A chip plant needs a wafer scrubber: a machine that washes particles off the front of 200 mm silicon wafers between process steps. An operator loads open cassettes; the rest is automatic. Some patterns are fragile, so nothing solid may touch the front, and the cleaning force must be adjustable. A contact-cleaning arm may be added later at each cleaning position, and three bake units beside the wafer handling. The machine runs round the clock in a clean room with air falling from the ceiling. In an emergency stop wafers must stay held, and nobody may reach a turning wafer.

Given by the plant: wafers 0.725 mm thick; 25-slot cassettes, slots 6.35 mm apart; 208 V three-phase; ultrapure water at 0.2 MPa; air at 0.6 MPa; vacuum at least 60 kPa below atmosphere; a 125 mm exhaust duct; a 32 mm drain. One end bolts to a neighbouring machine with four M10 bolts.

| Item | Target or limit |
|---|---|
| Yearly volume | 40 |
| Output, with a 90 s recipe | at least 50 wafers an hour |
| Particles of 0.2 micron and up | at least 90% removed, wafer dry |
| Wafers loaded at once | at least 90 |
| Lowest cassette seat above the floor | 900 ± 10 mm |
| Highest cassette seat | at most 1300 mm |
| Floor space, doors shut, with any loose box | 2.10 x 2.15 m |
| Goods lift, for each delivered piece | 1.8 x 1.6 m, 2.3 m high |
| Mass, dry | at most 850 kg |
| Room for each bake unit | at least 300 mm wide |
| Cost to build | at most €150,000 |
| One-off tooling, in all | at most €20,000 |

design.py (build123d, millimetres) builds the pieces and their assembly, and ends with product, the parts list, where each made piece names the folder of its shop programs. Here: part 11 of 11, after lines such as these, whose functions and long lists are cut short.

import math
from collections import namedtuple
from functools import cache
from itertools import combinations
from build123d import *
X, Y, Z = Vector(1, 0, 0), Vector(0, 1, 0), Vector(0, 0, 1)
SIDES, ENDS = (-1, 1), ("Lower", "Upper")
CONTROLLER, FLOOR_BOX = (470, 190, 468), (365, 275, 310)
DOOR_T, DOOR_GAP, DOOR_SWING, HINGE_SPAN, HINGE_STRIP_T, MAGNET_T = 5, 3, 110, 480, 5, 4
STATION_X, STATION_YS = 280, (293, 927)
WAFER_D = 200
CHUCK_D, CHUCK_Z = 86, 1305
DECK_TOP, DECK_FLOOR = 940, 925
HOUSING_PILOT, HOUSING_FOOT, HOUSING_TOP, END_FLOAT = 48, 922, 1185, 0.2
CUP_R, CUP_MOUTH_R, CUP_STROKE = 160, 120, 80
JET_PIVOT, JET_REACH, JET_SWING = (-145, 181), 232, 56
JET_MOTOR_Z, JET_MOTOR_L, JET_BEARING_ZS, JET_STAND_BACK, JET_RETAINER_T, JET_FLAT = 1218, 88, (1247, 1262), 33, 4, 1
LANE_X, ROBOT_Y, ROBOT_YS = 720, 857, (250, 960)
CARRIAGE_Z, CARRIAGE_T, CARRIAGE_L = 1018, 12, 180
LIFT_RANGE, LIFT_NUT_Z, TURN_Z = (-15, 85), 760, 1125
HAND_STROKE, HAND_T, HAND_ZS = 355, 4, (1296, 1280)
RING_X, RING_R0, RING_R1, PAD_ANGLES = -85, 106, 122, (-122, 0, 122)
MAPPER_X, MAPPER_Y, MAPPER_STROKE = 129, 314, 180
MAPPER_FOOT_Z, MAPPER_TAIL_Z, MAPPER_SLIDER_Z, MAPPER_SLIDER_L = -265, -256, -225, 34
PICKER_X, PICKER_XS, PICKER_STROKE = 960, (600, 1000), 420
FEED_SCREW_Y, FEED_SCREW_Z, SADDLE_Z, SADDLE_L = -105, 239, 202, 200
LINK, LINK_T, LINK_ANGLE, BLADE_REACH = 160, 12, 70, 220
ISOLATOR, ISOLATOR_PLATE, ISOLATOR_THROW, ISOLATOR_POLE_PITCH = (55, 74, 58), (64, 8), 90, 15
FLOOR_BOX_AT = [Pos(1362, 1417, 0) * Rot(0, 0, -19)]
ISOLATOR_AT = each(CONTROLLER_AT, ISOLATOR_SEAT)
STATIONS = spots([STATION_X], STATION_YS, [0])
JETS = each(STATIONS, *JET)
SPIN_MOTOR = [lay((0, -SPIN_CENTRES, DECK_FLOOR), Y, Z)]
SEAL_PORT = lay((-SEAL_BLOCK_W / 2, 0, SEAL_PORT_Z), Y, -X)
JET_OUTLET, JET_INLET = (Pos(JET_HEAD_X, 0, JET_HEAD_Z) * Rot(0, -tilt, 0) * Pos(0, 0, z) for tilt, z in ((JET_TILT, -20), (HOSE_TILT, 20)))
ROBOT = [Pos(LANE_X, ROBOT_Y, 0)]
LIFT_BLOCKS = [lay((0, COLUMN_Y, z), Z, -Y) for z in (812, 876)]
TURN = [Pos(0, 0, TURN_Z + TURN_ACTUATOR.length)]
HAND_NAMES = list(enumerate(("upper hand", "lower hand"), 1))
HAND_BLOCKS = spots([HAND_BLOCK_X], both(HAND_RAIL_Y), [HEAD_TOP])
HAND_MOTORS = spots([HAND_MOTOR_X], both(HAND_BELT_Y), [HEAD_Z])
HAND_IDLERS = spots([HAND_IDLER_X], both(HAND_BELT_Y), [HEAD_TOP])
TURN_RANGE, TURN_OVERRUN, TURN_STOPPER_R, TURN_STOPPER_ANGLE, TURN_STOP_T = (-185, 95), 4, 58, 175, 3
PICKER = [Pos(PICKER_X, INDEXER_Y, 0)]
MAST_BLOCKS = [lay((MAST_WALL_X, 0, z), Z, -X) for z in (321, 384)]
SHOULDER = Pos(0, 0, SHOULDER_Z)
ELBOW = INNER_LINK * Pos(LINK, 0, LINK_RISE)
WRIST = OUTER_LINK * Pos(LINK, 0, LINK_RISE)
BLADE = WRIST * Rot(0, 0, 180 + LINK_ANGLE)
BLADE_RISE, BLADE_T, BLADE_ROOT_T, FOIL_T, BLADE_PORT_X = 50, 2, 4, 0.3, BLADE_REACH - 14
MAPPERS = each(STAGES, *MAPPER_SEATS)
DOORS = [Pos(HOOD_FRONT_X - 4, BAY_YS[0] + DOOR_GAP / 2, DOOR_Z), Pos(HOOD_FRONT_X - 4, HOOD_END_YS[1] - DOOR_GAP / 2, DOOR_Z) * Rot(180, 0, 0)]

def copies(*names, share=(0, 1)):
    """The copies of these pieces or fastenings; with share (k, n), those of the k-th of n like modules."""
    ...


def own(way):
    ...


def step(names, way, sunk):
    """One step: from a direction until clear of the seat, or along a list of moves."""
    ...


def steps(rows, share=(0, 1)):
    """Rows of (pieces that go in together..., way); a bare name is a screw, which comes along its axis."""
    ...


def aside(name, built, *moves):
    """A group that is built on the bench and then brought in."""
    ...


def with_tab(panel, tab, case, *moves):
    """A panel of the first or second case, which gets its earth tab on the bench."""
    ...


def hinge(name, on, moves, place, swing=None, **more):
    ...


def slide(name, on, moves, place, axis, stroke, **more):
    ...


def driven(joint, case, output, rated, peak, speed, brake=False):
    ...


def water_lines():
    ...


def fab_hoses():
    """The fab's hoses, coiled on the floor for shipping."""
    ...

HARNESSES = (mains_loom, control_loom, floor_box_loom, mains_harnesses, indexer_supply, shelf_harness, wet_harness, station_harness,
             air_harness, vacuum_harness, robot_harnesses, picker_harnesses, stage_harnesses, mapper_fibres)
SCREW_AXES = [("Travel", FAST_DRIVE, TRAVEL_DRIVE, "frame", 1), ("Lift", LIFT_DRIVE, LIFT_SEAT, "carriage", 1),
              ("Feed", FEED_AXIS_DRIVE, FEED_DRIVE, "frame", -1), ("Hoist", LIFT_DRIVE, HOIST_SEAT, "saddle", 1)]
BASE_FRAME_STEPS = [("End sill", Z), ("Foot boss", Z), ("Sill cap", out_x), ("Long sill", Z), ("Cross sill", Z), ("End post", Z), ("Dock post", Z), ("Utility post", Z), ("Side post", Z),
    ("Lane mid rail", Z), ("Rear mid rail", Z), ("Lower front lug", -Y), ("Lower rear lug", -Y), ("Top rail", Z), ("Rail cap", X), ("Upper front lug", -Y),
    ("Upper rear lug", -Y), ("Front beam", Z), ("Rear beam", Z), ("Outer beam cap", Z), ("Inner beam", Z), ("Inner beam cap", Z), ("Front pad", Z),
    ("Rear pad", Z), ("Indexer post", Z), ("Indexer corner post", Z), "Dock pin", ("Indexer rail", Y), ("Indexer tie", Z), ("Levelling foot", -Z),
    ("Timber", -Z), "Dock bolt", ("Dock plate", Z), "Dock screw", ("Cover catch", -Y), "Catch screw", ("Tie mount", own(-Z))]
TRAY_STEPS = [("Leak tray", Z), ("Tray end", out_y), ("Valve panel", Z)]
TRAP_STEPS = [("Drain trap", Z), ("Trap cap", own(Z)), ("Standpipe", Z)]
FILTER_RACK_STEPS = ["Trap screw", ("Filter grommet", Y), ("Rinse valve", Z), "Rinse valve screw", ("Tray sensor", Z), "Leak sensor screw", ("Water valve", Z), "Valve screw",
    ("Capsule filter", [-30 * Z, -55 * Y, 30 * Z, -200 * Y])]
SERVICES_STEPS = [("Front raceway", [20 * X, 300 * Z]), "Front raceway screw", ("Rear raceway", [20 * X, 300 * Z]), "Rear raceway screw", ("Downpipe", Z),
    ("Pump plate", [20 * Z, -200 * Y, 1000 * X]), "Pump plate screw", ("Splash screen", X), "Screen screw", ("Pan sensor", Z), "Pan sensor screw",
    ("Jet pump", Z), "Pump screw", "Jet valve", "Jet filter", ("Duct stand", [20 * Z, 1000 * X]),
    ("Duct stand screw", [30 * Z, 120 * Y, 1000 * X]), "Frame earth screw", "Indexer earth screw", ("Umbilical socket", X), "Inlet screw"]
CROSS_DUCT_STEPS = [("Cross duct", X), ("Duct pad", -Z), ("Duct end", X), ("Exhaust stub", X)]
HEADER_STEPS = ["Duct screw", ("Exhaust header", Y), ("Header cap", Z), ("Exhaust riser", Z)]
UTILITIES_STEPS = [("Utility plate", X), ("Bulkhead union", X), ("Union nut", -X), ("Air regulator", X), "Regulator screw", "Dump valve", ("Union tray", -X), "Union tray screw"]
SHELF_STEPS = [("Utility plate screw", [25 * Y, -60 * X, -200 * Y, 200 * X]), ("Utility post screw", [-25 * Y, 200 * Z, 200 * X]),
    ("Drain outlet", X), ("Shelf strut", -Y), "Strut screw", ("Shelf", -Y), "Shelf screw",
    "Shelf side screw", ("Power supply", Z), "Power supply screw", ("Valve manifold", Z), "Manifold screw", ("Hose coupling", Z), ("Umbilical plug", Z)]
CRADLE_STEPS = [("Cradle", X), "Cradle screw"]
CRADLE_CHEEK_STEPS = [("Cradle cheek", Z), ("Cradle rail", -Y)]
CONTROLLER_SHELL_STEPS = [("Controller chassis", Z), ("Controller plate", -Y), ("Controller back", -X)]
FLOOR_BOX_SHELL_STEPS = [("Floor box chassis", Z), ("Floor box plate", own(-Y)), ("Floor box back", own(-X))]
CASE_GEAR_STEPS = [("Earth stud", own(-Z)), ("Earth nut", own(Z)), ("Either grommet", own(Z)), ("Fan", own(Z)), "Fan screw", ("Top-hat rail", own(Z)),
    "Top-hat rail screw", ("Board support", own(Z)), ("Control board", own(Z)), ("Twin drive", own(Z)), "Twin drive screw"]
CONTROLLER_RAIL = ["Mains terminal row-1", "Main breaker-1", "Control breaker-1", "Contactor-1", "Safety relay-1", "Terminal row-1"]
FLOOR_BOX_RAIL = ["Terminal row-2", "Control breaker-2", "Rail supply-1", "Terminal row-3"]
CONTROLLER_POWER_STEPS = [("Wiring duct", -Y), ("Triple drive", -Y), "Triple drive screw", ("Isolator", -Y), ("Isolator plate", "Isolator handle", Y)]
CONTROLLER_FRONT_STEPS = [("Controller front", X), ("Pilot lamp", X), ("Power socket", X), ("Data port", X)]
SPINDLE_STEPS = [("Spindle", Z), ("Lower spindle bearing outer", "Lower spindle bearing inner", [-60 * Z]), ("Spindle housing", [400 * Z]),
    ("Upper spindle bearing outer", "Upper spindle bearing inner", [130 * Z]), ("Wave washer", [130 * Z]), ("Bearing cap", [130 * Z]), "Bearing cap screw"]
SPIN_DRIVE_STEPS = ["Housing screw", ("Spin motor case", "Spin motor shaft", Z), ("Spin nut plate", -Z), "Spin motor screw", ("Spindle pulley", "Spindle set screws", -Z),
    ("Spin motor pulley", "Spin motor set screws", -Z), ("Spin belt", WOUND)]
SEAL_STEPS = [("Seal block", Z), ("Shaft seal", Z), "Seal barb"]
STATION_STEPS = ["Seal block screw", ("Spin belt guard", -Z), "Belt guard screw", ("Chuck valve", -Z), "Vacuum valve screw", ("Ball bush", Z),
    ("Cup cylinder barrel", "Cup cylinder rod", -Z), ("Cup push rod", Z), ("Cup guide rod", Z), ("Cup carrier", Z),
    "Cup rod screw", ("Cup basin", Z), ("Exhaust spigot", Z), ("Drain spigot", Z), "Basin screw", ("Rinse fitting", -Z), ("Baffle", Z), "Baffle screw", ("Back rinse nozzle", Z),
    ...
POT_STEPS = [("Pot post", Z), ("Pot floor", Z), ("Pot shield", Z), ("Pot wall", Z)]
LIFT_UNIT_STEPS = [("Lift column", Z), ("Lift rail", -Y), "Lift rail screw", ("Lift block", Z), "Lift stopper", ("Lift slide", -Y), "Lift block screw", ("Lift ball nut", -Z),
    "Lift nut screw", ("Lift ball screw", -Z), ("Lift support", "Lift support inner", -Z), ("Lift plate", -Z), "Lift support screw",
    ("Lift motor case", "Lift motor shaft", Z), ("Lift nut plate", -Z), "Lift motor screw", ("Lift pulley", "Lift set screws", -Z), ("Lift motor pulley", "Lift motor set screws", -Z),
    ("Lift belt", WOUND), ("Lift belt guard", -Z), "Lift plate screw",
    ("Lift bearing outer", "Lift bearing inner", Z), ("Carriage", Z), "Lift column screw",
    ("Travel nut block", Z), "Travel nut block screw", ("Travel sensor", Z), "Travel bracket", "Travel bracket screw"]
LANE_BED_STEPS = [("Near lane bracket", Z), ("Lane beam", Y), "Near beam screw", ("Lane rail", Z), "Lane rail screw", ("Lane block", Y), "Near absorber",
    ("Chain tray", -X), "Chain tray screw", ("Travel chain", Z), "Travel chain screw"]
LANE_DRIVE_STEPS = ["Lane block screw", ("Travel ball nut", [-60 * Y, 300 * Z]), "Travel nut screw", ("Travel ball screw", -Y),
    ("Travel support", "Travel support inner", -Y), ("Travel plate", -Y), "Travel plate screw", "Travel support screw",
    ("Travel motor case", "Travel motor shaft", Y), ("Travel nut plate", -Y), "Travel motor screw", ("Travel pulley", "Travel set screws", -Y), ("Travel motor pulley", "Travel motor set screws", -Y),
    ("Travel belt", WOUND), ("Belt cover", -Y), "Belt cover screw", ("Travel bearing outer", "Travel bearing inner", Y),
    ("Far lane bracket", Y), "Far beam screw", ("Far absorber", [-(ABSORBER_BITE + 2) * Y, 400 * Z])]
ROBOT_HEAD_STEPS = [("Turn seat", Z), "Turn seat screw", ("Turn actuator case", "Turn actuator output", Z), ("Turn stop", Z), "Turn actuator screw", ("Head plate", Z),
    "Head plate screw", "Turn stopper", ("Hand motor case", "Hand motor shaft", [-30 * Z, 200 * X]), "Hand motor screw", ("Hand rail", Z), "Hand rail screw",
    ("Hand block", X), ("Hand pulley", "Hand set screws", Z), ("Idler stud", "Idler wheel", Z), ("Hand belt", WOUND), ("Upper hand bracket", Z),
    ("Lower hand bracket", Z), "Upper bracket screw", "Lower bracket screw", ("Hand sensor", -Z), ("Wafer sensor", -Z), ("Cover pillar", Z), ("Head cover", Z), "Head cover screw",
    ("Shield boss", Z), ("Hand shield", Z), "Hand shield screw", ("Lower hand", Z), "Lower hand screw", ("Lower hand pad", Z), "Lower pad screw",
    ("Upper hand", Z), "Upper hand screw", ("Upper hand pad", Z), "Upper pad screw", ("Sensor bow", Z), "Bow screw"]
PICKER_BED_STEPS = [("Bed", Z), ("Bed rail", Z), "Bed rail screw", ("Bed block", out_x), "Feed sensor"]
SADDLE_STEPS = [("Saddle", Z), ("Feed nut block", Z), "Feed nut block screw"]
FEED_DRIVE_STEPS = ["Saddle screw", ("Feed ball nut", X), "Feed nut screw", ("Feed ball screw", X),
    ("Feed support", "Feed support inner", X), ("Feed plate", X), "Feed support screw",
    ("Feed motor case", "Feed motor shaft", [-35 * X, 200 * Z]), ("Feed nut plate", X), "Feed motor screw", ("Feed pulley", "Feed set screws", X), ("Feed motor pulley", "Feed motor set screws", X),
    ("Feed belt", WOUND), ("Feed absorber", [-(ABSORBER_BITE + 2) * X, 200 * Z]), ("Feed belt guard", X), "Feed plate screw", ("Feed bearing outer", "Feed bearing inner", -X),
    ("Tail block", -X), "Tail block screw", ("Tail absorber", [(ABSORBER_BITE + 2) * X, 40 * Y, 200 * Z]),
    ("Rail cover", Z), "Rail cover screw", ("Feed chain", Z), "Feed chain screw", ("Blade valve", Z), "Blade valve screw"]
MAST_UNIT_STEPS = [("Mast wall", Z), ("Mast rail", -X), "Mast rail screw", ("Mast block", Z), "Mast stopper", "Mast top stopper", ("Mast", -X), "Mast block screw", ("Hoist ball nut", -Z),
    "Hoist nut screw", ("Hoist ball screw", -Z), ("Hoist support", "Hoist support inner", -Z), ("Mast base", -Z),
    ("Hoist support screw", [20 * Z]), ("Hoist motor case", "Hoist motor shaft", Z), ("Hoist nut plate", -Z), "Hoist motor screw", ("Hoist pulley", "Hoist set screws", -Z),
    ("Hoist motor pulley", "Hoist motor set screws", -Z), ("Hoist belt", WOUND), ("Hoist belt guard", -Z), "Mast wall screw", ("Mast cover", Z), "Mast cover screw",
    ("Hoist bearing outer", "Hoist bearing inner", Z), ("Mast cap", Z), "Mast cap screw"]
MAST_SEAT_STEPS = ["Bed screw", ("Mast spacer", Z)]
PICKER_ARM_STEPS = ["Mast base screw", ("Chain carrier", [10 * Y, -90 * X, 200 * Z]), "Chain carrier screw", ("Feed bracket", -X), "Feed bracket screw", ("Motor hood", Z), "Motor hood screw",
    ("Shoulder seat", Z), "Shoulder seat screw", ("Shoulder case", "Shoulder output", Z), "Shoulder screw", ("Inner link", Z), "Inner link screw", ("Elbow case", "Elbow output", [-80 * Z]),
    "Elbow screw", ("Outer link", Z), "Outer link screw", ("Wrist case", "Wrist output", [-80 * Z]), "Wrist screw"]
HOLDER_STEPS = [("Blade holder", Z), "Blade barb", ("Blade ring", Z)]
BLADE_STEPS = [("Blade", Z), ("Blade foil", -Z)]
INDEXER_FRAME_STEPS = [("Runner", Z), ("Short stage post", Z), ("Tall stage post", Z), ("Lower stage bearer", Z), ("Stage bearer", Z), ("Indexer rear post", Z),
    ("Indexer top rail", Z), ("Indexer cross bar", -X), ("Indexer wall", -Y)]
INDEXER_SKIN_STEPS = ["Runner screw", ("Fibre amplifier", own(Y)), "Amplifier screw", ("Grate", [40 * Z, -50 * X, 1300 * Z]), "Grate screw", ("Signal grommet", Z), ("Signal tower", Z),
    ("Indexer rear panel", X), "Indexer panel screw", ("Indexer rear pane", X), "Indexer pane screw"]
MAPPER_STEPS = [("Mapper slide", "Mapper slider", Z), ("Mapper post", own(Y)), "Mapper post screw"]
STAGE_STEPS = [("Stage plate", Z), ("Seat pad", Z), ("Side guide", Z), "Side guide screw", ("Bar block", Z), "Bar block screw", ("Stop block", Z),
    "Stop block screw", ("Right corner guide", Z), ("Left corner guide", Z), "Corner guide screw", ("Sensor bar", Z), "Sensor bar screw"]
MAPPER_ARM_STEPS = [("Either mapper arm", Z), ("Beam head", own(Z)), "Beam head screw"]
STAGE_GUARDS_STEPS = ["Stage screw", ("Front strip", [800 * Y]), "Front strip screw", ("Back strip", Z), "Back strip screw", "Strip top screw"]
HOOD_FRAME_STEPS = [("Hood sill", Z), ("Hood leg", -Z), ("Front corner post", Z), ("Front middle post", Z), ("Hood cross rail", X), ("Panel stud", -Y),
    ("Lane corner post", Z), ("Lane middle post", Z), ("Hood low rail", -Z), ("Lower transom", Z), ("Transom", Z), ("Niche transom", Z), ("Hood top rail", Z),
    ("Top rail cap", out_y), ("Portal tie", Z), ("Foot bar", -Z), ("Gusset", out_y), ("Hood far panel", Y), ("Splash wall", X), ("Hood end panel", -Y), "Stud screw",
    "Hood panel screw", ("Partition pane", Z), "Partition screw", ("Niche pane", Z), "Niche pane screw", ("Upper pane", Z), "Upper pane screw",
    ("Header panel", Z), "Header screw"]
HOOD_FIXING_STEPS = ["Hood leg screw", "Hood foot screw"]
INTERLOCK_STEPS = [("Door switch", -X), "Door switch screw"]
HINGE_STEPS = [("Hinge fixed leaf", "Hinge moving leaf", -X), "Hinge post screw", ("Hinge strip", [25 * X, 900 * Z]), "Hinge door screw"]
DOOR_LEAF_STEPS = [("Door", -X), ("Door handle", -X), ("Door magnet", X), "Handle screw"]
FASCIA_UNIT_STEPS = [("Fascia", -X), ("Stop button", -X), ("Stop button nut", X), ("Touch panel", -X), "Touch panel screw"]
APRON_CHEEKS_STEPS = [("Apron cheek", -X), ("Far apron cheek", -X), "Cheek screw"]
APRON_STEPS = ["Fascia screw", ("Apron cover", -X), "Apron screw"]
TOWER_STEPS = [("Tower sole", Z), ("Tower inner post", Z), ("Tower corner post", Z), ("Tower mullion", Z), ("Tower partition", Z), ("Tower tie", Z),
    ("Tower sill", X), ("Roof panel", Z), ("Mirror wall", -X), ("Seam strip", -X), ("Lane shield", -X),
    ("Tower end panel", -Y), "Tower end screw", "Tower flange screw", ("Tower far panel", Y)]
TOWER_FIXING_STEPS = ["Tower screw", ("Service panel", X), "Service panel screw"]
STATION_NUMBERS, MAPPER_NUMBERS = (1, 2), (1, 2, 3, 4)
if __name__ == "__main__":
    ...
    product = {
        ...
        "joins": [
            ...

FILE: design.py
            *([*copies(f"{axis} bearing inner", f"{axis} ball screw"), "press"] for axis, *_ in SCREW_AXES),
        ],
        "joints": [
            *(joint for n, station in zip(STATION_NUMBERS, STATIONS) for joint in (
                hinge(f"spin {n}", "frame", f"spindle {n}", station * Pos(0, 0, HOUSING_TOP)),
                hinge(f"spin motor {n}", "frame", f"spin rotor {n}", station * SPIN_MOTOR[0]),
                slide(f"cup {n}", "frame", f"cup {n}", station * Pos(0, 0, DECK_FLOOR), Z, [0, CUP_STROKE]),
                hinge(f"jet {n}", "frame", f"jet arm {n}", station * Pos(*JET_PIVOT, JET_BEARING_ZS[1]), [-JET_SWING, 0]),
                hinge(f"door {n}", "frame", f"door {n}", DOORS[n - 1], [0, DOOR_SWING], holds_by="hand"))),  # it swings free, and its interlock's magnet holds it shut
            slide("travel", "frame", "carriage", ROBOT[0] * Pos(0, 0, CARRIAGE_Z), Y, [y - ROBOT_Y for y in ROBOT_YS]),
            slide("lift", "carriage", "lift", ROBOT[0] * LIFT_BLOCKS[0], Z, LIFT_RANGE),
            hinge("turn", "lift", "head", ROBOT[0] * TURN[0], list(TURN_RANGE)),
            *(joint for n, hand in HAND_NAMES for joint in (
                slide(hand, "head", hand, ROBOT[0] * HAND_BLOCKS[n - 1], -X, [0, HAND_STROKE], after={"travel": STATION_YS[1] - ROBOT_Y, "lift": 45}),
                hinge(f"{hand} motor", "head", f"{hand} rotor", ROBOT[0] * HAND_MOTORS[n - 1]),
                hinge(f"{hand} idler", "head", f"{hand} idler", ROBOT[0] * HAND_IDLERS[n - 1]))),
            slide("feed", "frame", "saddle", PICKER[0] * Pos(0, 0, SADDLE_Z), X, [x - PICKER_X for x in PICKER_XS]),
            slide("hoist", "saddle", "mast", PICKER[0] * MAST_BLOCKS[0], Z, [0, PICKER_STROKE]),
            hinge("shoulder", "mast", "inner link", PICKER[0] * SHOULDER, [-100, 240]),
            hinge("elbow", "inner link", "outer link", PICKER[0] * ELBOW, [0, 4 * LINK_ANGLE], after={"hoist": 60}),
            hinge("wrist", "outer link", "blade", PICKER[0] * WRIST, [-240, 100]),
            *(joint for axis, drive, seat, on, way in SCREW_AXES for name in [axis.lower()] for joint in (
                hinge(f"{name} screw", on, f"{name} screw", seat),
                hinge(f"{name} motor", on, f"{name} rotor", seat * Pos(drive.centres, 0, 0)))),
            *(slide(f"mapper {n}", "frame", f"mapper {n}", seat * Pos(0, 0, MAPPER_SLIDER_Z), Z, [0, MAPPER_STROKE]) for n, seat in zip(MAPPER_NUMBERS, MAPPERS)),
            hinge("isolator", "frame", "isolator handle", ISOLATOR_AT[0], [-ISOLATOR_THROW, 0], holds_by=["Isolator plate-1", "Isolator handle-1"]),
        ],
        "stops": [stop for n in STATION_NUMBERS for stop in (
            {"joint": f"door {n}", "at": 0, "between": [f"Door magnet-{n}", f"Door switch-{n}"]},
            {"joint": f"door {n}", "at": DOOR_SWING, "between": [f"Door-{n}", f"Hinge fixed leaf-{2 * n}"]},
            *({"joint": f"cup {n}", "at": end, "between": [f"Cup cylinder rod-{n}", f"Cup cylinder barrel-{n}"]} for end in (0, CUP_STROKE)))]
            + [{"joint": "isolator", "at": end, "between": ["Isolator handle-1", "Isolator plate-1"]} for end in (-ISOLATOR_THROW, 0)],
        "couples": [
            *({"follows": f"spin motor {n}", "drive": f"spin {n}", "between": copies("Spin motor pulley", "Spindle pulley", share=(n - 1, 2)), "belt": copies("Spin belt")[n - 1]} for n in STATION_NUMBERS),
            *(couple for axis, drive, seat, on, way in SCREW_AXES for name in [axis.lower()] for couple in (
                {"follows": f"{name} screw", "drive": name, "ratio": -way * 360 / drive.lead, "between": [f"{axis} ball screw-1", f"{axis} ball nut-1"], "unit": True},
                {"follows": f"{name} motor", "drive": f"{name} screw", "between": copies(f"{axis} motor pulley", f"{axis} pulley"), "belt": copies(f"{axis} belt")[0]})),
            *(couple for n, hand in HAND_NAMES for couple in (
                {"follows": f"{hand} motor", "drive": hand, "ratio": SIDES[n - 1] * 9, "between": [f"Hand pulley-{n}", f"{hand.capitalize()} bracket-1"], "belt": f"Hand belt-{n}"},
                {"follows": f"{hand} idler", "drive": f"{hand} motor", "between": [f"Idler wheel-{n}", f"Hand pulley-{n}"], "belt": f"Hand belt-{n}"})),
        ],
        "drives": [
            *(drive for n in STATION_NUMBERS for drive in (
                driven(f"spin {n}", f"Spin motor case-{n}", f"Spin motor shaft-{n}", 1.2, 3.6, 18000),
                driven(f"cup {n}", f"Cup cylinder barrel-{n}", f"Cup cylinder rod-{n}", 155, 188, 100),
                driven(f"jet {n}", f"Jet motor case-{n}", f"Jet motor shaft-{n}", 3, 4, 60))),
            driven("travel", "Travel motor case-1", "Travel motor shaft-1", 170, 510, 700),  # held below the screw's whirling speed
            driven("lift", "Lift motor case-1", "Lift motor shaft-1", 430, 1280, 200, brake=True),
            driven("turn", "Turn actuator case-1", "Turn actuator output-1", 7, 28, 180),
            *(driven(hand, f"Hand motor case-{n}", f"Hand motor shaft-{n}", 13, 20, 500) for n, hand in HAND_NAMES),
            driven("feed", "Feed motor case-1", "Feed motor shaft-1", 170, 510, 600),
            driven("hoist", "Hoist motor case-1", "Hoist motor shaft-1", 430, 1280, 200, brake=True),
            *(driven(name.lower(), f"{name} case-1", f"{name} output-1", 2, 4.8, 180) for name in ("Shoulder", "Elbow", "Wrist")),
            *(driven(f"mapper {n}", f"Mapper slide-{n}", f"Mapper slider-{n}", 100, 200, 25) for n in MAPPER_NUMBERS),
        ],
        "tools": [
            *({"on": f"Chuck-{n}", "at": [STATION_X, y, CHUCK_Z], "payload_kg": 0.06} for n, y in zip(STATION_NUMBERS, STATION_YS)),
            *({"on": f"{hand.capitalize()}-1", "at": [LANE_X + RING_X, ROBOT_Y, HAND_ZS[n - 1] + HAND_T + 1.5], "payload_kg": 0.06} for n, hand in HAND_NAMES),
            {"on": "Blade-1", "at": (PICKER[0] * BLADE * Pos(BLADE_REACH, 0, BLADE_RISE + 2)).position, "payload_kg": 0.06},
        ],
        # Supplies. 208 V three-phase, 15 A: umbilical, terminals, isolator (padlock handle outside the controller), C16 breaker, then
        #   contactor, three poles: twin drive (spin 1 and 2, 400 W and 2.6 A each), triple drive (travel 200 W, lift 100 W with brake, turn 50 W)
        #     and the floor box's twin drive (feed 200 W, hoist 100 W with brake); one cable a motor carries power, brake and encoder;
        #   C6 breaker: four service sockets, the 24 V 10 A supply on the shelf, and a second C6 and 24 V 10 A supply in the floor box.
        # 24 V, shelf, always on: the safety relay, door locks, and the controller's board: chuck valves, lamps, fan, touch panel, two leak sensors, air and jet
        #   pressure switches, cup sensors, the jets' and hands' home sensors and the wafer sensor. The travel's and the feed's home sensors go to their drives.
        # 24 V, floor box, always on: its board: blade valve, sensor bars, fibre amplifiers, three mappers' home switches (the far upper one's goes to the drive), signal tower and fan.
        # Each board fuses its 24 V with 2 A and its switched 24 V with 4 A, for the 0.14 and 0.25 mm2 cores behind them.
        # 24 V, switched, 6 A: shelf supply, the contactor's fourth pole, then the air dump valve and each board's "motor power" plug, the only supply of
        #   the jet and hand steppers and the valve manifold (controller), and of the mapper steppers and arm actuators (floor box).
        # Stop: the safety relay holds the contactor and the bus's stop line while the stop button and both door switches are closed. When it lets go, the contactor
        #   cuts all 18 motors, the valve manifold and the dump valve, and a relay on each board, held by the stop line, opens the switched 24 V a second time.
        #   The air is vented, the jet valves shut and let the hoses down, the brakes fall in, and the doors unlock 5 s later. No processor takes part, and a
        #   welded contactor bars the restart by its mirror contact. The wafers on the chucks and the blade stay held by vacuum; on the hands they only lie in their pockets.
        # Earth: from the umbilical's socket to a screw in the indexer's frame and to the controller's earth terminals; from there to each case's stud, cover
        #   and front, the drives, the supplies, the service sockets and a screw in the main frame. The lugs lie on bare metal.
        #   0 V is bonded to earth once, in the controller; the motor cables' screens are tied to their drives' screen plates.
        # Air, 6 bar: union, regulator, dump valve, manifold, then water and rinse valves, jet pumps and valves, and cup cylinders. Without air every water valve shuts.
        # Water, 2 bar: three unions, valves and filters, then the rinse valve, and for each jet: pump (30 to 150 bar), jet valve, jet filter, hose and nozzle.
        #   Cups, pots, jet valves and the exhaust header drain under the trap's water.
        # Vacuum, -0.8 bar: two unions, chuck valves, seal blocks, hollow spindles, chucks; a branch to the blade valve, feed chain, mast, arm and blade.
        "cables": [*water_lines(), *fab_hoses()],
        "harnesses": [harness.listed() for group in HARNESSES for harness in group()],
        "order": [
            *steps(BASE_FRAME_STEPS),
            *aside("filter rack", [*steps(TRAY_STEPS), *aside("trap", steps(TRAP_STEPS), 400 * Z), *steps(FILTER_RACK_STEPS)], 130 * Z, -1200 * Y),
            *steps([("Tray screw", [25 * X, 450 * Z, -1200 * Y])]),
            *steps(SERVICES_STEPS), *aside("cross duct", steps(CROSS_DUCT_STEPS), 1100 * X), *steps(HEADER_STEPS),
            *aside("utilities", steps(UTILITIES_STEPS), 200 * X), *steps(SHELF_STEPS),
            *steps(CRADLE_STEPS),
            *aside("controller", [*steps(CONTROLLER_SHELL_STEPS), *steps(CASE_GEAR_STEPS, (0, 2)), *(step([module], own(X), CONTROLLER[0]) for module in CONTROLLER_RAIL),
                                  *steps(CONTROLLER_POWER_STEPS), *aside("controller front", [*steps(CONTROLLER_FRONT_STEPS), *steps([("Front tab", -X)], (0, 2))], 200 * X)], 600 * X),
            *aside("floor box", [*steps(FLOOR_BOX_SHELL_STEPS), *steps(CASE_GEAR_STEPS, (1, 2)), *(step([module], own(X), FLOOR_BOX[0]) for module in FLOOR_BOX_RAIL)], 600 * Z),
            *steps(["Case screw"]),
            *aside("indexer bed", [*steps(PICKER_BED_STEPS), *aside("saddle", steps(SADDLE_STEPS), 100 * Z), *steps(FEED_DRIVE_STEPS)], 900 * Z), *steps(MAST_SEAT_STEPS),
            *aside("mast", steps(MAST_UNIT_STEPS), 900 * Z), *steps(PICKER_ARM_STEPS),
            *aside("blade holder", steps(HOLDER_STEPS), 60 * Z), *aside("blade", steps(BLADE_STEPS), 60 * Z), *steps(["Blade screw"]),
            *aside("lane", [*steps(LANE_BED_STEPS), *aside("lift", steps(LIFT_UNIT_STEPS), 500 * Z), *steps(LANE_DRIVE_STEPS), *steps(ROBOT_HEAD_STEPS)], 600 * Z),
            *steps(["Lane screw"]),
            *(s for k in range(2) for s in aside(f"station {k + 1}", [
                *steps([("Spin deck", Z)], (k, 2)), *aside(f"spindle {k + 1}", steps(SPINDLE_STEPS, (k, 2)), 100 * Z), *steps(SPIN_DRIVE_STEPS, (k, 2)),
                *aside(f"seal {k + 1}", steps(SEAL_STEPS, (k, 2)), -60 * Z),
                *steps(STATION_STEPS, (k, 2))], 700 * Z)),
            *steps(["Deck screw", ("Cup sensor", [-25 * X, 20 * Y - 260 * Z, -500 * X])]),
            *(s for k in range(2) for s in (*aside(f"pot {k + 1}", steps(POT_STEPS, (k, 2)), 4 * Z, 30 * Y, 60 * X, 500 * Z), *steps([("Pot screw", [-235 * Z, -50 * Y, -500 * X])], (k, 2)))),
            *aside("tower", steps(TOWER_STEPS), 700 * Z), *steps(TOWER_FIXING_STEPS),
            *aside("hood", steps(HOOD_FRAME_STEPS), 2000 * Z), *steps(HOOD_FIXING_STEPS),
            *aside("indexer frame", steps(INDEXER_FRAME_STEPS), 1400 * Z), *steps(INDEXER_SKIN_STEPS),
            *(s for k in range(2) for s in aside(f"stage {k + 1}", [
                *steps(STAGE_STEPS, (k, 2)),
                *(s for m in (2 * k, 2 * k + 1) for s in (*aside(f"mapper {m + 1}", steps(MAPPER_STEPS, (m, 4)), -100 * Z), *steps(["Hanger screw"], (m, 4)),
                                                           *aside(f"mapper arm {m + 1}", steps(MAPPER_ARM_STEPS, (m, 4)), 60 * Z), *steps(["Mapper arm screw"], (m, 4))))], 300 * Z, -800 * X)),
            *steps(STAGE_GUARDS_STEPS),
            *steps(INTERLOCK_STEPS), *(s for k in range(2) for s in aside(f"door {k + 1}", steps(DOOR_LEAF_STEPS, (k, 2)), -200 * X)), *steps(HINGE_STEPS),
            *steps(APRON_CHEEKS_STEPS), *aside("fascia", steps(FASCIA_UNIT_STEPS), -200 * X), *steps(APRON_STEPS),
            *with_tab("Floor box front", "Front tab", 1, 200 * FLOOR_BOX_AT[0].x_axis.direction), *steps(["Case front screw"]),
            *with_tab("Controller cover", "Cover tab", 0, 14 * Z, 600 * X), *with_tab("Floor box cover", "Cover tab", 1, 400 * Z), *steps(["Case side screw", "Case lid screw"]),
            *aside("cradle cheek", steps(CRADLE_CHEEK_STEPS), 600 * X), *steps(["Cradle cheek screw"]),
        ],
        "show": [
            {"move": {"isolator": -ISOLATOR_THROW}, "seconds": 0.2},
            {"move": {**{f"mapper {n}": MAPPER_STROKE for n in MAPPER_NUMBERS}, "hoist": 279, "shoulder": -38, "elbow": 256, "wrist": -218, "cup 1": CUP_STROKE, "spin 1": 360}, "seconds": 0.8},
            {"move": {**{f"mapper {n}": 0 for n in MAPPER_NUMBERS}, "feed": -277, "turn": -105, "jet 1": -51, "spin 1": 1080}, "seconds": 0.6},
            {"move": {"feed": 0, "hoist": 284, "travel": 83, "jet 1": -28, "spin 1": 1620}, "seconds": 0.4},
            {"move": {"feed": 40, "hoist": 315, "shoulder": 18, "elbow": 276, "wrist": -219, "upper hand": HAND_STROKE, "jet 1": -51, "spin 1": 2340}, "seconds": 0.6},
            {"move": {"lift": 20, "jet 1": 0, "spin 1": 2700}, "seconds": 0.3},
            {"move": {"upper hand": 0, "cup 1": 0, "spin 1": 2880}, "seconds": 0.4},
            {"move": {"turn": 0, "travel": STATION_YS[1] - ROBOT_Y, "feed": 0, "shoulder": 0, "elbow": 0, "wrist": 0}, "seconds": 0.5},
            {"move": {"upper hand": HAND_STROKE, "hoist": 0}, "seconds": 0.4},
            {"move": {"lift": -5}, "seconds": 0.2},
            {"move": {"upper hand": 0}, "seconds": 0.4},
            {"move": {"cup 2": CUP_STROKE, "spin 2": 360, "travel": STATION_YS[0] - ROBOT_Y}, "seconds": 0.7},
            {"move": {"jet 2": -51, "spin 2": 1080, "lower hand": HAND_STROKE}, "seconds": 0.5},
            {"move": {"jet 2": -28, "spin 2": 1620, "lift": 45}, "seconds": 0.3},
            {"move": {"jet 2": -51, "spin 2": 2160, "lower hand": 0}, "seconds": 0.4},
            {"move": {"jet 2": 0, "spin 2": 2880, "travel": 0, "lift": 0}, "seconds": 0.6},
            {"move": {"cup 2": 0, "door 1": 100, "door 2": 100}, "seconds": 0.7},
            {"move": {"door 1": 0, "door 2": 0, "isolator": 0}, "seconds": 0.5},
        ],
        "spec": {"grams": 750000, "wafer": WAFER_D, "rpm": 3000, "bar": 150, "volts": 208, "watts": 3000, "range_c": [20, 25],
                 "wetted": copies("Cup basin", "Cup hood", "Baffle", "Splash guard", "Chuck", "Spindle sleeve", "Jet head", "Rinse fitting", "Rinse nozzle", "Back rinse nozzle",
                                  "Drain spigot", "Water valve", "Rinse valve", "Capsule filter", "Jet valve", "Jet filter"), "meets": ["ultrapure water"],
                 "flows": [*({"of": "air", "bar": -0.8, "in": (station * Pos(0, 0, CHUCK_Z - 2)).position, "out": (station * SEAL_PORT * Pos(0, 0, 9)).position, "bore": 1.5} for station in STATIONS),
                           *({"of": "water", "bar": 150, "in": (jet * JET_INLET * Pos(0, 0, -9)).position, "out": (jet * JET_OUTLET * Pos(0, 0, -5)).position, "bore": 1.5} for jet in JETS)],
                 "mates": [*([f"Chuck-{n}", "wafer chuck 200", [STATION_X, y, CHUCK_Z], [0, 0, 1]] for n, y in zip(STATION_NUMBERS, STATION_YS)),
                           ["Upper hand pad-2", "wafer pocket 200", [LANE_X + RING_X, ROBOT_Y, HAND_ZS[0] + HAND_T + 1.5], [0, 0, 1]],
                           ["Exhaust stub-1", "duct 125"], ["Bar block-1", "open cassette 200"]]},
    }
